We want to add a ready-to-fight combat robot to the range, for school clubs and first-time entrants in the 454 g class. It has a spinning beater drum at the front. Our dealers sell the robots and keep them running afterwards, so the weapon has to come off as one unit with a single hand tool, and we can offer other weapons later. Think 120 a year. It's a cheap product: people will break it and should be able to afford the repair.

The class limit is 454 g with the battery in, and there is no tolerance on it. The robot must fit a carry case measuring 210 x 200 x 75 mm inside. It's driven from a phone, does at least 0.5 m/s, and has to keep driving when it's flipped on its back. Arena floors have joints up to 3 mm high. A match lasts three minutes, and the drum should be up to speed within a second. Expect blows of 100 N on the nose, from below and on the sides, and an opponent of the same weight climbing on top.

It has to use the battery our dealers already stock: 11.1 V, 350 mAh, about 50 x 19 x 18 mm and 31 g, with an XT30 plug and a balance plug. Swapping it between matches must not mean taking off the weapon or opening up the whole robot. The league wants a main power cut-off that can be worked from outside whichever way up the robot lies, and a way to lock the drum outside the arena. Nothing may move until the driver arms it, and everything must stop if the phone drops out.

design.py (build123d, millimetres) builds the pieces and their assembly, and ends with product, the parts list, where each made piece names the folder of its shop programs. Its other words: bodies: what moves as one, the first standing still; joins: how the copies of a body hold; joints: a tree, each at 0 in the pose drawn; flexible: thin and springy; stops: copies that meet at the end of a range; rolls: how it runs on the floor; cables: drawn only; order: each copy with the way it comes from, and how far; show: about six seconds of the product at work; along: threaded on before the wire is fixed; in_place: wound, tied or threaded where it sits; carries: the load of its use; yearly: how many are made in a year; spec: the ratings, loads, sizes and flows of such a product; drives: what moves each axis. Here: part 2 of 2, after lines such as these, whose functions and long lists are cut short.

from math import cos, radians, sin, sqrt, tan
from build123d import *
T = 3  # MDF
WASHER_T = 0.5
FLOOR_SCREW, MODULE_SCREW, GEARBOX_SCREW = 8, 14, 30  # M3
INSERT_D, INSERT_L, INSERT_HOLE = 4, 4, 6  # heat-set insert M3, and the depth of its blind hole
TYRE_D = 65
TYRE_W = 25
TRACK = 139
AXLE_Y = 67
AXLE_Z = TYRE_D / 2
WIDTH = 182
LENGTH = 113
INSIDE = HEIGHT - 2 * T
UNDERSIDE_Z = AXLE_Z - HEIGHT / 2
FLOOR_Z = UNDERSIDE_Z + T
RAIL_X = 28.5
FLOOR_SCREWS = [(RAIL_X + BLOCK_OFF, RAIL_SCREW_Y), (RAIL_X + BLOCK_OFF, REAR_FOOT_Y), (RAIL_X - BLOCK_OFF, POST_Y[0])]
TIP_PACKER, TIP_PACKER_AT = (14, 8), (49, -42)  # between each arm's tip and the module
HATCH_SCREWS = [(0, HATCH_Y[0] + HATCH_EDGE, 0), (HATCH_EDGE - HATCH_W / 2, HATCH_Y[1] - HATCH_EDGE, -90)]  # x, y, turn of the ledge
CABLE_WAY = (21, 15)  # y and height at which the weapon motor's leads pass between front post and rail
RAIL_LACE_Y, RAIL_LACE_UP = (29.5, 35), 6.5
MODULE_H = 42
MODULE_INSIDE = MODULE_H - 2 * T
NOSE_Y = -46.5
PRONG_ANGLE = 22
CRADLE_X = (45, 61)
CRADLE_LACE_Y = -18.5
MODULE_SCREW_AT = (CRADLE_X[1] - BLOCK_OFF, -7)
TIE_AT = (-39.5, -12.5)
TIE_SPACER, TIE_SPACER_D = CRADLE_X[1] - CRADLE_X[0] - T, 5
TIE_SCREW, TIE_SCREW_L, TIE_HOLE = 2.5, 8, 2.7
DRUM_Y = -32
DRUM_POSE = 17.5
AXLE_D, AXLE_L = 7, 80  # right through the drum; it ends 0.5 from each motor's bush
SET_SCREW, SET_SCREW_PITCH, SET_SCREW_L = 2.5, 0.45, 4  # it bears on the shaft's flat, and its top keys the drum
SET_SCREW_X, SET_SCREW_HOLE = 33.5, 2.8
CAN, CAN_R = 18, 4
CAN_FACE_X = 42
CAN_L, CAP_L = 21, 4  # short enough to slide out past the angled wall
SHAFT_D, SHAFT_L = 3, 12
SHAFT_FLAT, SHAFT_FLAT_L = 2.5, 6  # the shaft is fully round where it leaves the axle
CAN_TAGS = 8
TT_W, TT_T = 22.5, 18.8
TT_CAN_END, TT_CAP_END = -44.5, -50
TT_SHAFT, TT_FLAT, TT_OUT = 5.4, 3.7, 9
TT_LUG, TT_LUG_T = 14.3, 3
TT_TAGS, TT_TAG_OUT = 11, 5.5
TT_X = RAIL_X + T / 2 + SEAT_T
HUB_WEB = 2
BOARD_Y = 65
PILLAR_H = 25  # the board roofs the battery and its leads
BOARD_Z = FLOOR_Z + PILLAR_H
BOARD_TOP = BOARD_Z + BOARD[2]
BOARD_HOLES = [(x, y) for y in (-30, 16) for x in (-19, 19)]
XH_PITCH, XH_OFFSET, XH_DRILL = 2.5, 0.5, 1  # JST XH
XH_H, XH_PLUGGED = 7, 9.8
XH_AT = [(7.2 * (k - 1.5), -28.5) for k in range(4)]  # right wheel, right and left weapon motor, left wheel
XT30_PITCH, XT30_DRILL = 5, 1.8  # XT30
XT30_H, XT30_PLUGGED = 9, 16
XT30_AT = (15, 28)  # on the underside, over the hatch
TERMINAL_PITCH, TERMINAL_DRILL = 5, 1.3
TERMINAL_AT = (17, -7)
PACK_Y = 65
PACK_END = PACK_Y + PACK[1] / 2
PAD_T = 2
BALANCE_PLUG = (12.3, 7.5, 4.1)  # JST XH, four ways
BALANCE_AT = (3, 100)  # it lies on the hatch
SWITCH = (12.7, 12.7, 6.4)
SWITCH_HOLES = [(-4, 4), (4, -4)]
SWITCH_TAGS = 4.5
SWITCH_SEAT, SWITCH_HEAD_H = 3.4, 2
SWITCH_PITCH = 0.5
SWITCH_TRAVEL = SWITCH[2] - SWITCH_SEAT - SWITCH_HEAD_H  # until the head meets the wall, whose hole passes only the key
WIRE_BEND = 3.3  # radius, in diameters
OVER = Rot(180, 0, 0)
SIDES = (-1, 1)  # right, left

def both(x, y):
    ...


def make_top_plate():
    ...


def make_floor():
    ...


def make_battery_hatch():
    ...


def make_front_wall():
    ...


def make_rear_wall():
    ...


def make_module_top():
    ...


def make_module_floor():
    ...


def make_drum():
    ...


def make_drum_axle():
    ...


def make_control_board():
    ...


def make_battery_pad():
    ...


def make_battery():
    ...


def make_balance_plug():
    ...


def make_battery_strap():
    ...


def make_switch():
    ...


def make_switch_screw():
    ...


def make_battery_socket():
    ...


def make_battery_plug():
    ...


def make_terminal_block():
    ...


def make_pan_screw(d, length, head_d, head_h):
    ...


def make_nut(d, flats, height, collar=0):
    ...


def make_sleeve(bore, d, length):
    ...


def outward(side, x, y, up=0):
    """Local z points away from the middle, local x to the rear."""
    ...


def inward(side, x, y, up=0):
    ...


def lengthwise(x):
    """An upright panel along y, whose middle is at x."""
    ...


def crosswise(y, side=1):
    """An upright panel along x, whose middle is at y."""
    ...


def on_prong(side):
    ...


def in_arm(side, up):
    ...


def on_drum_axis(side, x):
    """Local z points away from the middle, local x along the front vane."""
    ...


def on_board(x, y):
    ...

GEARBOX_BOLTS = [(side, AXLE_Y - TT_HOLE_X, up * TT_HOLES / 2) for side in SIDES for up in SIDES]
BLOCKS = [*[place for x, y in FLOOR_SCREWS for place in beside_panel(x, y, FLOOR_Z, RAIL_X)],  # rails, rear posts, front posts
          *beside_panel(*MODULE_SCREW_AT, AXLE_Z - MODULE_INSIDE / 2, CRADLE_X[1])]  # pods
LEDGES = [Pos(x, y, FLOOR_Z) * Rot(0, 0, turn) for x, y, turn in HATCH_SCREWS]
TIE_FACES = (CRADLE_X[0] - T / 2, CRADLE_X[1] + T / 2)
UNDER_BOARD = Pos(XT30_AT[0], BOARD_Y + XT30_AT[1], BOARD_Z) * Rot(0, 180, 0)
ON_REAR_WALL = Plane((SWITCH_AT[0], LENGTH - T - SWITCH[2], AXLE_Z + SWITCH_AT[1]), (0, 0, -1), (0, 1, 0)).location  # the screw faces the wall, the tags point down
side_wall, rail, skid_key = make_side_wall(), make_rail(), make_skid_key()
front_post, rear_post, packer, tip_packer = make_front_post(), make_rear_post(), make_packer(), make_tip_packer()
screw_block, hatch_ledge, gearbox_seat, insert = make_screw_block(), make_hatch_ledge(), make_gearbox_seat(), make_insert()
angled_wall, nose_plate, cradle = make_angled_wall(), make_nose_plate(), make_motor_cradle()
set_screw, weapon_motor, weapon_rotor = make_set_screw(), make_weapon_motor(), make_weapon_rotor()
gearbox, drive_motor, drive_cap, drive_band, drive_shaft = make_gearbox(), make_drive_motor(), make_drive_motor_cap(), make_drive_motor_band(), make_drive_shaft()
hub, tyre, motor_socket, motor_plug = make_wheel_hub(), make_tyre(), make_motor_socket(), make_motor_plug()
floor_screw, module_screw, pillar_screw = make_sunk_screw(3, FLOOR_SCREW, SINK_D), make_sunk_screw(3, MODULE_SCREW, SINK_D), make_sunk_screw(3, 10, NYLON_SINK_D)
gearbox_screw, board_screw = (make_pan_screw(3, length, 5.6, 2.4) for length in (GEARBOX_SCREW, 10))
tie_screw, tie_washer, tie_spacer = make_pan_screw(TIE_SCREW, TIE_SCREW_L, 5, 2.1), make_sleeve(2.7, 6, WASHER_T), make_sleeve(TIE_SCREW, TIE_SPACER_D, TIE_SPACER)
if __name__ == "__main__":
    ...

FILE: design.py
    wheel_screw, lug_screw, switch_bolt = make_pan_screw(2.2, 6.5, 4.2, 1.8), make_pan_screw(2.9, 9.5, 5.5, 2.4), make_pan_screw(2, 12, 4, 1.6)
    nut, switch_nut = make_nut(3, 5.5, 2.4), make_nut(2, 4, 1.6, 0.6)
    washer, pillar = make_sleeve(3.2, 7, WASHER_T), make_sleeve(3, 6, PILLAR_H)
    assembly = Compound(children=[
        Pos(0, 0, UNDERSIDE_Z) * make_floor(),  # Floor-1
        Pos(0, 0, FLOOR_Z + INSIDE) * make_top_plate(),  # Top plate-1
        *[lengthwise(side * (WIDTH - T) / 2) * side_wall for side in SIDES],  # Side wall
        *[lengthwise(side * RAIL_X) * rail for side in SIDES],  # Rail
        *[lengthwise(side * RAIL_X) * front_post for side in SIDES],  # Front post
        *[lengthwise(side * RAIL_X) * rear_post for side in SIDES],  # Rear post
        *[place * screw_block for place in BLOCKS],  # Screw block
        *[place * hatch_ledge for place in LEDGES],  # Hatch ledge
        *[place * OVER * insert for place in BLOCKS + LEDGES],  # Insert
        *[Pos(side * x, y, UNDERSIDE_Z) * OVER * floor_screw for x, y in FLOOR_SCREWS for side in SIDES],  # Floor screw
        *[Pos(x, y, UNDERSIDE_Z) * OVER * floor_screw for x, y, _ in HATCH_SCREWS],  # Floor screw
        *[Pos(x, y, UNDERSIDE_Z) * OVER * module_screw for x, y in both(*MODULE_SCREW_AT)],  # Module screw
        *[Pos(x, y, FLOOR_Z) * packer for x, y in both(*MODULE_SCREW_AT)],  # Packer
        *[Pos(x, y, z) * tip_packer for z in (FLOOR_Z, AXLE_Z + MODULE_H / 2) for x, y in both(*TIP_PACKER_AT)],  # Tip packer
        crosswise(T / 2) * make_front_wall(),  # Front wall-1
        crosswise(LENGTH - T / 2) * make_rear_wall(),  # Rear wall-1
        *[in_arm(side, up) * skid_key for up in SIDES for side in SIDES],  # Skid key
        Pos(0, 0, AXLE_Z - MODULE_H / 2) * make_module_floor(),  # Module floor-1
        Pos(0, 0, AXLE_Z + MODULE_INSIDE / 2) * make_module_top(),  # Module top-1
        *[on_prong(side) * angled_wall for side in SIDES],  # Angled wall
        *[crosswise(NOSE_Y + T / 2, side) * nose_plate for side in SIDES],  # Nose plate
        *[lengthwise(side * x) * cradle for x in CRADLE_X for side in SIDES],  # Motor cradle
        *[inward(side, TIE_FACES[0] - WASHER_T, *TIE_AT) * tie_screw for side in SIDES],  # Tie screw
        *[outward(side, TIE_FACES[1] + WASHER_T, *TIE_AT) * tie_screw for side in SIDES],  # Tie screw
        *[outward(side, x, *TIE_AT) * tie_washer for x in (TIE_FACES[0] - WASHER_T, TIE_FACES[1]) for side in SIDES],  # Tie washer
        *[outward(side, CRADLE_X[0] + T / 2, *TIE_AT) * tie_spacer for side in SIDES],  # Tie spacer
        *[inward(side, CAN_FACE_X, DRUM_Y) * weapon_motor for side in SIDES],  # Weapon motor
        *[on_drum_axis(side, CAN_FACE_X) * OVER * Rot(0, 0, 180) * weapon_rotor for side in SIDES],  # Weapon rotor
        *[on_drum_axis(side, SET_SCREW_X) * Rot(-90, 0, 0) * Pos(0, 0, SHAFT_FLAT - SHAFT_D / 2 + SET_SCREW_L) * set_screw for side in SIDES],  # Set screw
        on_drum_axis(1, 0) * make_drum_axle(),  # Drum axle-1
        on_drum_axis(1, 0) * make_drum(),  # Drum-1
        *[outward(side, RAIL_X + T / 2, AXLE_Y) * gearbox_seat for side in SIDES],  # Gearbox seat
        *[outward(side, TT_X, AXLE_Y) * gearbox for side in SIDES],  # Gearbox
        *[outward(side, TT_X, AXLE_Y) * drive_motor for side in SIDES],  # Drive motor
        *[outward(side, TT_X, AXLE_Y) * drive_cap for side in SIDES],  # Drive motor cap
        *[outward(side, TT_X, AXLE_Y) * drive_band for side in SIDES],  # Drive motor band
        *[outward(side, TT_X, AXLE_Y) * drive_shaft for side in SIDES],  # Drive shaft
        *[outward(side, TT_X + TT_T, y, up) * gearbox_screw for side, y, up in GEARBOX_BOLTS],  # Gearbox screw
        *[inward(side, RAIL_X - T / 2, y, up) * washer for side, y, up in GEARBOX_BOLTS],  # Gearbox washer
        *[inward(side, RAIL_X - T / 2 - WASHER_T, y, up) * nut for side, y, up in GEARBOX_BOLTS],  # Gearbox nut
        *[outward(side, TT_X + (TT_T + TT_LUG_T) / 2, AXLE_Y + TT_LUG) * lug_screw for side in SIDES],  # Lug screw
        *[outward(side, (TRACK - TYRE_W) / 2, AXLE_Y) * hub for side in SIDES],  # Wheel hub
        *[outward(1, side * TRACK / 2, AXLE_Y) * Rot(0, 0, 180) * OVER * tyre for side in SIDES],  # Tyre
        *[outward(side, TT_X + TT_T + TT_OUT + HUB_WEB, AXLE_Y) * wheel_screw for side in SIDES],  # Wheel screw
        *[Pos(x, BOARD_Y + y, FLOOR_Z) * pillar for x, y in BOARD_HOLES],  # Pillar
        *[Pos(x, BOARD_Y + y, UNDERSIDE_Z) * OVER * pillar_screw for x, y in BOARD_HOLES],  # Pillar screw
        *[on_board(x, y) * board_screw for x, y in BOARD_HOLES],  # Board screw
        Pos(0, BOARD_Y, BOARD_Z) * make_control_board(),  # Control board-1
        *[on_board(x, y) * motor_socket for x, y in XH_AT],  # Motor socket
        *[on_board(x, y) * motor_plug for x, y in XH_AT],  # Motor plug
        UNDER_BOARD * make_battery_socket(),  # Battery socket-1
        UNDER_BOARD * make_battery_plug(),  # Battery plug-1
        on_board(*TERMINAL_AT) * Rot(0, 0, 180) * make_terminal_block(),  # Terminal block-1
        Pos(0, 0, UNDERSIDE_Z) * make_battery_hatch(),  # Battery hatch-1
        Pos(0, PACK_Y, FLOOR_Z) * make_battery_pad(),  # Battery pad-1
        Pos(0, PACK_Y, FLOOR_Z + PAD_T) * make_battery(),  # Battery-1
        Pos(*BALANCE_AT, FLOOR_Z) * make_balance_plug(),  # Balance plug-1
        Pos(0, PACK_Y, UNDERSIDE_Z) * make_battery_strap(),  # Battery strap-1
        ON_REAR_WALL * make_switch(),  # Switch-1
        ON_REAR_WALL * Pos(0, 0, SWITCH_SEAT) * make_switch_screw(),  # Switch screw-1
        *[ON_REAR_WALL * Pos(x, y, SWITCH[2] + T) * switch_bolt for x, y in SWITCH_HOLES],  # Switch bolt
        *[ON_REAR_WALL * Pos(x, y) * OVER * switch_nut for x, y in SWITCH_HOLES],  # Switch nut
    ])


def copies(name, *numbers):
    return [f"{name}-{n}" for n in numbers]


def lead(d, colour, *corners):
    """A wire that runs straight from corner to corner, and takes each in a bend."""
    corners = [Vector(p) for p in corners]
    ways = [(b - a).normalized() for a, b in zip(corners, corners[1:])]
    through = [(corners[0], ways[0])]
    for corner, before, after in zip(corners[1:], ways, ways[1:]):
        run = WIRE_BEND * d * tan(radians(before.get_angle(after)) / 2)
        through += [(corner - before * run, before), (corner + after * run, after)]
    return {"d": d, "finish": f"{colour} plastic", "through": [["frame", list(p), list(way)] for p, way in [*through, (corners[-1], ways[-1])]]}


def panel(folder):
    return {"folder": folder, "material": "MDF", "finish": "MDF"}


def printed(folder):
    return {"folder": folder, "material": "PETG", "finish": "black plastic"}


def thread(male, d, pitch, start, end):
    return {"male": male, "d": d, "pitch": pitch, "from": start, "to": end}


GEAR_MOTOR = "TT-type hobby gear motor with white gearbox, 48:1, 6 V, 1 A stall, 200 rpm, single shaft"
SQUARE_MOTOR = "square brushed DC motor 18 x 18 x 25, 12 V, 13000 rpm, 3 A stall, hardened 3 mm shaft with flat"
WHEEL = "hobby wheel 65 x 25, for TT gear motor"  # its rubber tyre is taken off
LIPO = "lithium polymer battery pack 3S, 11.1 V, 350 mAh, 45C, with XT30 and balance plugs"
SCREW_SWITCH = "screw-operated main power switch, 12.7 x 12.7, 40 A"
BLOW = 100  # N: a vane bites 1.3 mm into an MDF edge
STRIKE = 650  # N: a square hit takes the drum's 0.33 N s in half a millisecond; at a vane's end it bends a shaft to 470 MPa
SWITCH_OPEN = round(360 * SWITCH_TRAVEL / SWITCH_PITCH)
UP, DOWN, FRONT, REAR = [0, 0, 1], [0, 0, -1], [0, -1, 0], [0, 1, 0]


def with_insert(piece, n):
    return {"group": f"block {n}", "steps": [{"put": [piece]}, {"put": [f"Insert-{n}"], "from": DOWN, "travel": 8}]}


def drive_unit(n, side):
    out, inside, bolts = [side, 0, 0], [-side, 0, 0], (2 * n - 1, 2 * n)
    return {"group": f"drive {n}", "steps": [
        {"put": [f"Rail-{n}"]},
        {"put": [f"@block {n}"], "from": out, "travel": 10},
        {"put": [f"Gearbox seat-{n}"], "from": out, "travel": 10},
        {"put": [f"{name}-{n}" for name in ("Gearbox", "Drive motor", "Drive motor cap", "Drive motor band", "Drive shaft")], "from": out, "travel": 15},
        {"put": [*copies("Gearbox screw", *bolts), f"Lug screw-{n}"], "from": out, "travel": 35},
        {"put": copies("Gearbox washer", *bolts), "from": inside, "travel": 10},
        {"put": copies("Gearbox nut", *bolts), "from": inside, "travel": 10},
        {"put": [f"@wheel {n}"], "from": out, "travel": 20},
        {"put": [f"Wheel screw-{n}"], "from": out, "travel": 30}]}


def pod(n, side):
    out, inside = [side, 0, 0], [-side, 0, 0]
    return {"group": f"pod {n}", "steps": [
        {"put": [f"Motor cradle-{n + 2}"]},
        {"put": [f"@block {n + 6}"], "from": inside, "travel": 10},
        {"put": [f"Tie spacer-{n}"], "from": inside, "travel": 10},
        {"put": [f"Tie washer-{n + 2}"], "from": out, "travel": 10},
        {"put": [f"Tie screw-{n + 2}"], "from": out, "travel": 15},
        {"put": [f"Motor cradle-{n}"], "from": inside, "travel": 10},
        {"put": [f"Tie washer-{n}"], "from": inside, "travel": 10},
        {"put": [f"Tie screw-{n}"], "from": inside, "travel": 15},
        {"put": [f"Nose plate-{n}"], "from": FRONT, "travel": 15},
        {"put": [f"Weapon motor-{n}", f"Weapon rotor-{n}"], "from": out, "travel": 45}]}


def motor_leads(side):
    """Two leads to the gear motor, laced through the rail, and two to the weapon motor, laced through its outer cradle.

    Red runs from pin 1 to the upper tag: plus on the right weapon motor, minus on the left one, which lies the other way up.
    That is the only reversal; the two bridges are wired alike, so both motors turn the drum one way, whichever socket each is in.
    """
    wheel_plug, weapon_plug = (XH_AT[0], XH_AT[1]) if side < 0 else (XH_AT[3], XH_AT[2])
    top, leads = BOARD_TOP + XH_PLUGGED, []
    for pole, colour, lace_y in zip((1, -1), ("red", "black"), RAIL_LACE_Y):
        y, lace_z = BOARD_Y + wheel_plug[1] - pole * XH_PITCH / 2, AXLE_Z + RAIL_LACE_UP
        tag = Vector(side * (TT_X + TT_T / 2 + TT_TAG_OUT), AXLE_Y + TT_CAP_END - 2, AXLE_Z + pole * TT_TAGS / 2)
        leads.append(lead(1.3, colour, (wheel_plug[0], y, top), (wheel_plug[0], y, top + 5), (side * 20, lace_y, top + 5), (side * 22, lace_y, lace_z),
                          (side * 34, lace_y, lace_z), (side * 34.5, tag.Y, tag.Z), tag))
        way_y, way_z = CABLE_WAY[0], AXLE_Z + CABLE_WAY[1] - pole
        tag = Vector(side * (CAN_FACE_X + CAN_L + CAP_L / 2), DRUM_Y + CAN / 2 + 2.5, AXLE_Z + pole * CAN_TAGS / 2)
        leads.append(lead(1.4, colour, (weapon_plug[0], y, top), (weapon_plug[0], y, way_z + 5), (side * 14, way_y, way_z), (side * 36, way_y, way_z),
                          (side * (52 + pole), 7, way_z), (side * (52 + pole), CRADLE_LACE_Y, tag.Z), (side * (CRADLE_X[1] + T / 2), CRADLE_LACE_Y, tag.Z), tag))
    return leads


def supply_leads():
    """The pack's leads, which leave its rear end and loop to the plug with slack for the hatch, and terminal to switch and back."""
    leads, low, plug_z = [], FLOOR_Z + 2, BOARD_Z - XT30_PLUGGED
    for pole, colour, (x, z), (loop_x, loop_y) in ((-1, "red", (3, 25.5), (21, 106)), (1, "black", (0, 23), (13.5, 107.5))):
        pin = Vector(XT30_AT[0], BOARD_Y + XT30_AT[1] + pole * XT30_PITCH / 2, plug_z)
        leads.append(lead(1.8, colour, (x, PACK_END, z), (x, loop_y, z), (loop_x, loop_y, low), (pin.X, pin.Y, low), pin))
    for pole in (-1, 1):
        clamp = Vector(TERMINAL_AT[0] + pole * TERMINAL_PITCH / 2, BOARD_Y + TERMINAL_AT[1], BOARD_TOP + 3.6)
        tag = (ON_REAR_WALL * Pos(SWITCH[0] / 2 + 3, -pole * SWITCH_TAGS / 2, SWITCH_SEAT)).position
        leads.append(lead(1.8, "red", clamp, clamp + (0, 12, 0), (tag.X, 82, clamp.Z + 3), (tag.X, 98, tag.Z + 1), tag))
    for k in range(4):
        x, z = BALANCE_AT[0] + XH_PITCH * (k - 1.5), FLOOR_Z + BALANCE_PLUG[2] / 2
        leads.append(lead(1, "black" if k else "red", (x, PACK_END, z + 3), (x, PACK_END + 1.5, z + 3), (x, PACK_END + 5, z), (x, BALANCE_AT[1] - BALANCE_PLUG[1] / 2, z)))
    return leads


# Supply: the 3S pack, 11.1 V, 7.1 A at most -> XT30 (J1) -> 10 A fuse -> terminal (J2) -> screw switch, which cuts all -> motor rail
# The pack's own leads, the only unfused ones, lie on the hatch, 30 below the lid and behind the shut part of the rear wall
# The power lamp D2 hangs on the motor rail: it is lit whenever the switch is closed
# Logic rail: 3.3 V, 0.5 A, from the step-down converter U6 to the radio controller U1, which starts disarmed, and its status lamp
# The pack has no chip of its own: the fuse takes a short, and U6 cuts off after half a second under 9.0 V, which puts all four bridges to sleep
# Right and left wheel: bridges U2 and U5, limited to 1.25 A and pulsed to 6 V -> XH plugs J3 and J6 -> two 24 AWG leads each
# Right and left weapon motor: bridges U3 and U4 -> resettable fuses F2 and F3, 1 A hold and 1.8 A trip -> XH plugs J4 and J5 -> two 22 AWG leads each
# A weapon motor takes 2.3 A to start and 0.45 A at 10,000 rpm, where it loses 2 W
INSERTED = [*copies("Screw block", *range(1, len(BLOCKS) + 1)), *copies("Hatch ledge", 1, 2)]
CABLES = [*motor_leads(-1), *motor_leads(1), *supply_leads()]

product = {
    "name": "Modular laser-cut combat robot with beater drum",
    "yearly": 120,
    "pieces": {
        "Floor": panel("floor"),
        "Top plate": panel("top_plate"),
        "Side wall": panel("side_wall"),
        "Rail": panel("rail"),
        "Front post": panel("front_post"),
        "Rear post": panel("rear_post"),
        "Front wall": panel("front_wall"),
        "Rear wall": panel("rear_wall"),
        "Skid key": panel("skid_key"),
        "Module floor": panel("module_floor"),
        "Module top": panel("module_top"),
        "Angled wall": panel("angled_wall"),
        "Nose plate": panel("nose_plate"),
        "Motor cradle": panel("motor_cradle"),
        "Packer": panel("packer"),
        "Tip packer": panel("tip_packer"),
        "Battery hatch": {"folder": "battery_hatch", "material": "FR4", "finish": "green"},
        "Screw block": printed("screw_block"),
        "Hatch ledge": printed("hatch_ledge"),
        "Gearbox seat": printed("gearbox_seat"),
        "Drum": {"folder": "drum", "material": "PETG", "finish": "#f5c816 plastic"},
        "Drum axle": {"folder": "drum_axle", "material": "aluminium 6061-T6", "finish": "plain aluminium",
                      "threads": [thread(False, SET_SCREW, SET_SCREW_PITCH, [0, end * AXLE_D / 2, end * SET_SCREW_X], [0, 0, end * SET_SCREW_X]) for end in SIDES]},
        "Control board": {"folder": "control_board", "material": "FR4", "finish": "green"},
        "Battery pad": {"folder": "battery_pad", "material": "foam", "finish": "black foam"},
        "Weapon motor": {"bought": SQUARE_MOTOR, "material": "steel", "finish": "zinc steel", "grams": 28},
        "Weapon rotor": {"bought": SQUARE_MOTOR, "material": "steel", "finish": "steel", "grams": 2},
        "Gearbox": {"bought": GEAR_MOTOR, "material": "ABS", "finish": "white plastic", "grams": 11},
        "Drive motor": {"bought": GEAR_MOTOR, "material": "zinc steel", "finish": "zinc steel", "grams": 15.5},
        "Drive motor cap": {"bought": GEAR_MOTOR, "material": "nylon", "finish": "#2f6670 plastic", "grams": 1.5},
        "Drive motor band": {"bought": GEAR_MOTOR, "material": "PC", "finish": "clear", "grams": 0.4, "flexible": True},
        "Drive shaft": {"bought": GEAR_MOTOR, "material": "nylon", "finish": "white plastic", "grams": 0.8},
        "Wheel hub": {"bought": WHEEL, "material": "ABS", "finish": "#e8b010 plastic", "grams": 12},
        "Tyre": {"bought": "foam tyre 65 x 25, bore 52", "material": "foam", "finish": "black foam", "grams": 4},
        "Battery": {"bought": LIPO, "material": "lithium polymer", "finish": "black plastic", "grams": 31},
        "Balance plug": {"bought": LIPO, "material": "nylon", "finish": "white plastic", "grams": 0.5},
        "Battery plug": {"bought": "XT30 female plug, 15 A", "material": "nylon", "finish": "#f0c030 plastic", "grams": 1},
        "Battery socket": {"bought": "XT30 male board connector, upright, 15 A", "material": "nylon", "finish": "#f0c030 plastic", "grams": 1},
        "Battery strap": {"bought": "hook-and-loop strap 10 x 130", "material": "nylon webbing", "finish": "black fabric", "grams": 0.8, "flexible": True},
        "Switch": {"bought": SCREW_SWITCH, "material": "nylon", "finish": "#f0c030 plastic", "grams": 1.6, "threads": [thread(False, 3, SWITCH_PITCH, [0, 0, SWITCH_SEAT], [0, 0, 0])]},
        "Switch screw": {"bought": SCREW_SWITCH, "material": "brass", "finish": "brass", "grams": 0.6, "threads": [thread(True, 3, SWITCH_PITCH, [0, 0, 0], [0, 0, -SWITCH_SEAT])]},
        "Motor socket": {"bought": "JST XH board connector, 2 poles, upright, 3 A", "material": "nylon", "finish": "white plastic", "grams": 0.3},
        "Motor plug": {"bought": "JST XH plug, 2 poles, 3 A", "material": "nylon", "finish": "white plastic", "grams": 0.2},
        "Terminal block": {"bought": "terminal block, 2 poles, pcb 5.00 mm, 2.5 mm2, 300 V, 10 A", "material": "PA66", "finish": "#3a55c0 plastic", "grams": 1.8},
        "Pillar": {"bought": "nylon round spacer M3 x 25, threaded, outside 6", "material": "nylon", "finish": "black plastic", "grams": 0.6, "threads": [thread(False, 3, 0.5, [0, 0, 0], [0, 0, PILLAR_H])]},
        "Tie spacer": {"bought": "aluminium round spacer M2.5 x 13, threaded, outside 5", "material": "aluminium", "finish": "plain aluminium", "grams": 0.55, "threads": [thread(False, TIE_SCREW, 0.45, [0, 0, 0], [0, 0, TIE_SPACER])]},
        "Insert": {"bought": f"INSERT M3x{INSERT_L}"},
        "Floor screw": {"bought": f"ISO10642 M3x{FLOOR_SCREW}"},
        "Module screw": {"bought": f"ISO10642 M3x{MODULE_SCREW}"},
        "Tie washer": {"bought": f"ISO7089 M{TIE_SCREW}"},
        "Tie screw": {"bought": f"ISO7045 M{TIE_SCREW}x{TIE_SCREW_L}"},  # locked with thread glue
        "Set screw": {"bought": f"ISO4026 M{SET_SCREW}x{SET_SCREW_L}"},  # locked with thread glue
        "Lug screw": {"bought": "TAPPING 2.9x9.5"},
        "Gearbox screw": {"bought": f"ISO7045 M3x{GEARBOX_SCREW}"},
        "Gearbox washer": {"bought": "ISO7089 M3"},
        "Gearbox nut": {"bought": "ISO4032 M3"},  # locked with thread glue
        "Wheel screw": {"bought": "TAPPING 2.2x6.5"},
        "Board screw": {"bought": "nylon pan head screw M3 x 10", "material": "nylon", "finish": "black plastic", "grams": 0.15, "threads": [thread(True, 3, 0.5, [0, 0, 0], [0, 0, -10])]},
        "Pillar screw": {"bought": "nylon countersunk screw M3 x 10", "material": "nylon", "finish": "black plastic", "grams": 0.1, "threads": [thread(True, 3, 0.5, [0, 0, -1.3], [0, 0, -10])]},
        "Switch bolt": {"bought": "ISO7045 M2x12"},
        "Switch nut": {"bought": "ISO10511 M2"},
    },
    "bodies": {
        "frame": ["Floor-1"],
        "right wheel": ["Drive shaft-1", "Wheel hub-1", "Tyre-1", "Wheel screw-1"],
        "left wheel": ["Drive shaft-2", "Wheel hub-2", "Tyre-2", "Wheel screw-2"],
        "drum": ["Drum-1", "Drum axle-1", *copies("Set screw", 1, 2), *copies("Weapon rotor", 1, 2)],
        "switch screw": ["Switch screw-1"],
    },
    "joins": [
        *[[piece, "Floor-1", "glue"] for piece in [*copies("Side wall", 1, 2), "Front wall-1", "Rear wall-1", *copies("Skid key", 1, 2), *copies("Packer", 1, 2), *copies("Tip packer", 1, 2), *copies("Hatch ledge", 1, 2)]],
        *[[wall, end, "glue"] for wall in copies("Side wall", 1, 2) for end in ("Front wall-1", "Rear wall-1")],
        *[[piece, "Top plate-1", "glue"] for piece in [*copies("Front post", 1, 2), *copies("Rear post", 1, 2), *copies("Skid key", 3, 4), *copies("Tip packer", 3, 4)]],
        *[[f"Screw block-{n}", piece, "glue"] for n, piece in enumerate([*copies("Rail", 1, 2), *copies("Rear post", 1, 2), *copies("Front post", 1, 2), *copies("Motor cradle", 3, 4)], 1)],
        *[[f"Insert-{n}", piece, "press"] for n, piece in enumerate(INSERTED, 1)],  # pressed in hot
        *[[f"Gearbox seat-{n}", f"Rail-{n}", "glue"] for n in (1, 2)],
        *[[f"Tyre-{n}", f"Wheel hub-{n}", "glue"] for n in (1, 2)],
        *[[wall, plate, "glue"] for wall in copies("Angled wall", 1, 2) for plate in ("Module floor-1", "Module top-1")],
        *[[f"Motor cradle-{n + k}", other, "glue"] for n in (1, 2) for k in (0, 2) for other in (f"Nose plate-{n}", f"Weapon motor-{n}")],  # silicone on the motors, which lets them be pushed out
        ["Drum axle-1", "Drum-1", "press"],  # then balanced on knife edges
        *[[socket, "Control board-1", "solder"] for socket in [*copies("Motor socket", 1, 2, 3, 4), "Battery socket-1", "Terminal block-1"]],
        *[[f"Motor plug-{n}", f"Motor socket-{n}", "press"] for n in (1, 2, 3, 4)],  # held by its detent and sprung contacts, pulled by hand
        ["Battery plug-1", "Battery socket-1", "press"],  # held by its sprung contacts, pulled by hand
        ["Battery pad-1", "Battery hatch-1", "glue"],
        ["Battery strap-1", "Battery-1", "tie"],  # the strap closes on itself by hook and loop
        ["Battery strap-1", "Battery hatch-1", "tie"],
    ],
    "joints": [
        {"name": "right wheel", "type": "hinge", "on": "frame", "moves": "right wheel", "at": [-TRACK / 2, AXLE_Y, AXLE_Z], "axis": [1, 0, 0]},
        {"name": "left wheel", "type": "hinge", "on": "frame", "moves": "left wheel", "at": [TRACK / 2, AXLE_Y, AXLE_Z], "axis": [1, 0, 0]},
        {"name": "drum", "type": "hinge", "on": "frame", "moves": "drum", "at": [0, DRUM_Y, AXLE_Z], "axis": [-1, 0, 0]},
        {"name": "main switch", "type": "screw", "on": "frame", "moves": "switch screw", "at": list(ON_REAR_WALL.position), "axis": REAR, "pitch": SWITCH_PITCH, "range": [0, SWITCH_OPEN]},
    ],
    "stops": [{"joint": "main switch", "at": SWITCH_OPEN, "between": ["Switch screw-1", "Rear wall-1"]}],
    "drives": [
        {"joint": "right wheel", "by": ["Gearbox-1", "Drive shaft-1"], "rated": 0.02, "peak": 0.08, "speed": 1200},
        {"joint": "left wheel", "by": ["Gearbox-2", "Drive shaft-2"], "rated": 0.02, "peak": 0.08, "speed": 1200},
        {"joint": "drum", "by": ["Weapon motor-1", "Weapon rotor-1"], "rated": 0.005, "peak": 0.018, "speed": 60000},
        {"joint": "drum", "by": ["Weapon motor-2", "Weapon rotor-2"], "rated": 0.005, "peak": 0.018, "speed": 60000},
    ],
    "rolls": {"along": FRONT, "wheels": [["right wheel", "Tyre-1"], ["left wheel", "Tyre-2"]]},
    "carries": [{"on": ["Top plate-1"], "newtons": 4.5}],  # an opponent that climbs on
    "cables": CABLES,
    "order": [
        *[with_insert(piece, n) for n, piece in enumerate(INSERTED, 1)],
        {"put": ["Floor-1"]},
        {"group": "back", "steps": [
            {"put": ["Rear wall-1"]},
            {"put": ["Switch-1", "Switch screw-1"], "from": FRONT, "travel": 15},
            {"put": copies("Switch bolt", 1, 2), "from": REAR, "travel": 15},
            {"put": copies("Switch nut", 1, 2), "from": FRONT, "travel": 8}]},
        {"put": ["@back"], "from": REAR, "travel": 20},
        {"put": ["Front wall-1"], "from": UP, "travel": 20},
        {"put": ["Side wall-1"], "from": [-1, 0, 0], "travel": 20},
        {"put": ["Side wall-2"], "from": [1, 0, 0], "travel": 20},
        {"put": copies("Skid key", 1, 2), "from": DOWN, "travel": 15},
        {"put": ["@block 9"], "from": UP, "travel": 55},
        {"put": ["@block 10"], "from": UP, "travel": 55},
        {"put": [*copies("Pillar", 1, 2, 3, 4), *copies("Packer", 1, 2), *copies("Tip packer", 1, 2)], "from": UP, "travel": 55},
        {"put": copies("Pillar screw", 1, 2, 3, 4), "from": DOWN, "travel": 12},
        {"group": "board", "steps": [
            {"put": ["Control board-1"]},
            {"put": [*copies("Motor socket", 1, 2, 3, 4), "Terminal block-1"], "from": UP, "travel": 10},
            {"put": ["Battery socket-1"], "from": DOWN, "travel": 10}]},
        {"put": ["@board"], "from": UP, "travel": 45},
        {"put": copies("Board screw", 1, 2, 3, 4), "from": UP, "travel": 45},
        *[{"group": f"wheel {n}", "steps": [{"put": [f"Wheel hub-{n}"]}, {"put": [f"Tyre-{n}"], "from": [side, 0, 0], "travel": 30}]} for n, side in enumerate(SIDES, 1)],
        drive_unit(1, -1),
        drive_unit(2, 1),
        {"put": ["@drive 1"], "from": UP, "travel": 65},
        {"put": ["@drive 2"], "from": UP, "travel": 65},
        {"put": copies("Floor screw", 1, 2), "from": DOWN, "travel": 15},
        pod(1, -1),
        pod(2, 1),
        {"group": "spinner", "steps": [
            {"put": ["Drum-1"]},
            {"put": ["Drum axle-1"], "from": [1, 0, 0], "travel": 80},
            *[{"put": [f"@pod {n}"], "from": [side, 0, 0], "travel": 20} for n, side in enumerate(SIDES, 1)],
            *[{"put": [f"Set screw-{n}"], "from": [0, side * sin(radians(DRUM_POSE)), -side * cos(radians(DRUM_POSE))], "travel": 15} for n, side in enumerate(SIDES, 1)]]},
        {"group": "module", "steps": [
            {"put": ["Module floor-1"]},
            *[{"put": [f"Angled wall-{n}"], "from": [side * cos(radians(PRONG_ANGLE)), -sin(radians(PRONG_ANGLE)), 0], "travel": 15} for n, side in enumerate(SIDES, 1)],
            {"put": ["Module top-1"], "from": UP, "travel": 20},
            {"put": ["@spinner"], "from": FRONT, "travel": 55}]},
        {"put": ["@module"], "from": FRONT, "travel": 55},
        {"put": copies("Module screw", 1, 2), "from": DOWN, "travel": 20},
        {"put": copies("Motor plug", 1, 2, 3, 4), "from": UP, "travel": 35},
        {"group": "lid", "steps": [
            {"put": ["Top plate-1"]},
            {"put": [*copies("Front post", 1, 2), *copies("Rear post", 1, 2), *copies("Tip packer", 3, 4)], "from": DOWN, "travel": 15},
            *[{"put": [f"@block {n}"], "from": [way, 0, 0], "travel": 10} for n, way in enumerate((-1, 1, 1, -1), 3)],
            {"put": copies("Skid key", 3, 4), "from": UP, "travel": 15}]},
        {"put": ["@lid"], "from": UP, "travel": 60},
        {"put": copies("Floor screw", 3, 4, 5, 6), "from": DOWN, "travel": 15},
        {"group": "pack", "steps": [
            {"put": ["Battery hatch-1"]},
            {"put": ["Battery pad-1"], "from": UP, "travel": 10},
            {"put": ["Battery-1", "Balance plug-1"], "from": UP, "travel": 10},
            {"put": ["Battery strap-1"], "in_place": "tied"}]},
        {"put": ["Battery plug-1"], "from": DOWN, "travel": 30},
        {"put": ["@pack"], "from": DOWN, "travel": 30},
        {"put": copies("Floor screw", 7, 8), "from": DOWN, "travel": 15},
    ],
    "show": [
        {"move": {"drum": 720}, "seconds": 1.2},
        {"move": {"drum": 3240, "roll": 220}, "seconds": 1.8, "steady": True},
        {"move": {"drum": 5400, "roll": -40}, "seconds": 1.6, "steady": True},
        {"move": {"drum": 6480, "roll": 0}, "seconds": 1.4},
    ],
    "spec": {"grams": 454, "size": [WIDTH, 171, TYRE_D], "volts": 11.1, "run_hours": 0.05,  # one match
             "loads": [{"on": "Drum-1", "newtons": STRIKE, "way": [0, 1, -1]}, {"on": "Nose plate-1", "newtons": BLOW, "way": REAR},
                       {"on": "Module floor-1", "newtons": BLOW, "way": UP}, {"on": "Side wall-2", "newtons": BLOW, "way": [-1, 0, 0]}]},
}
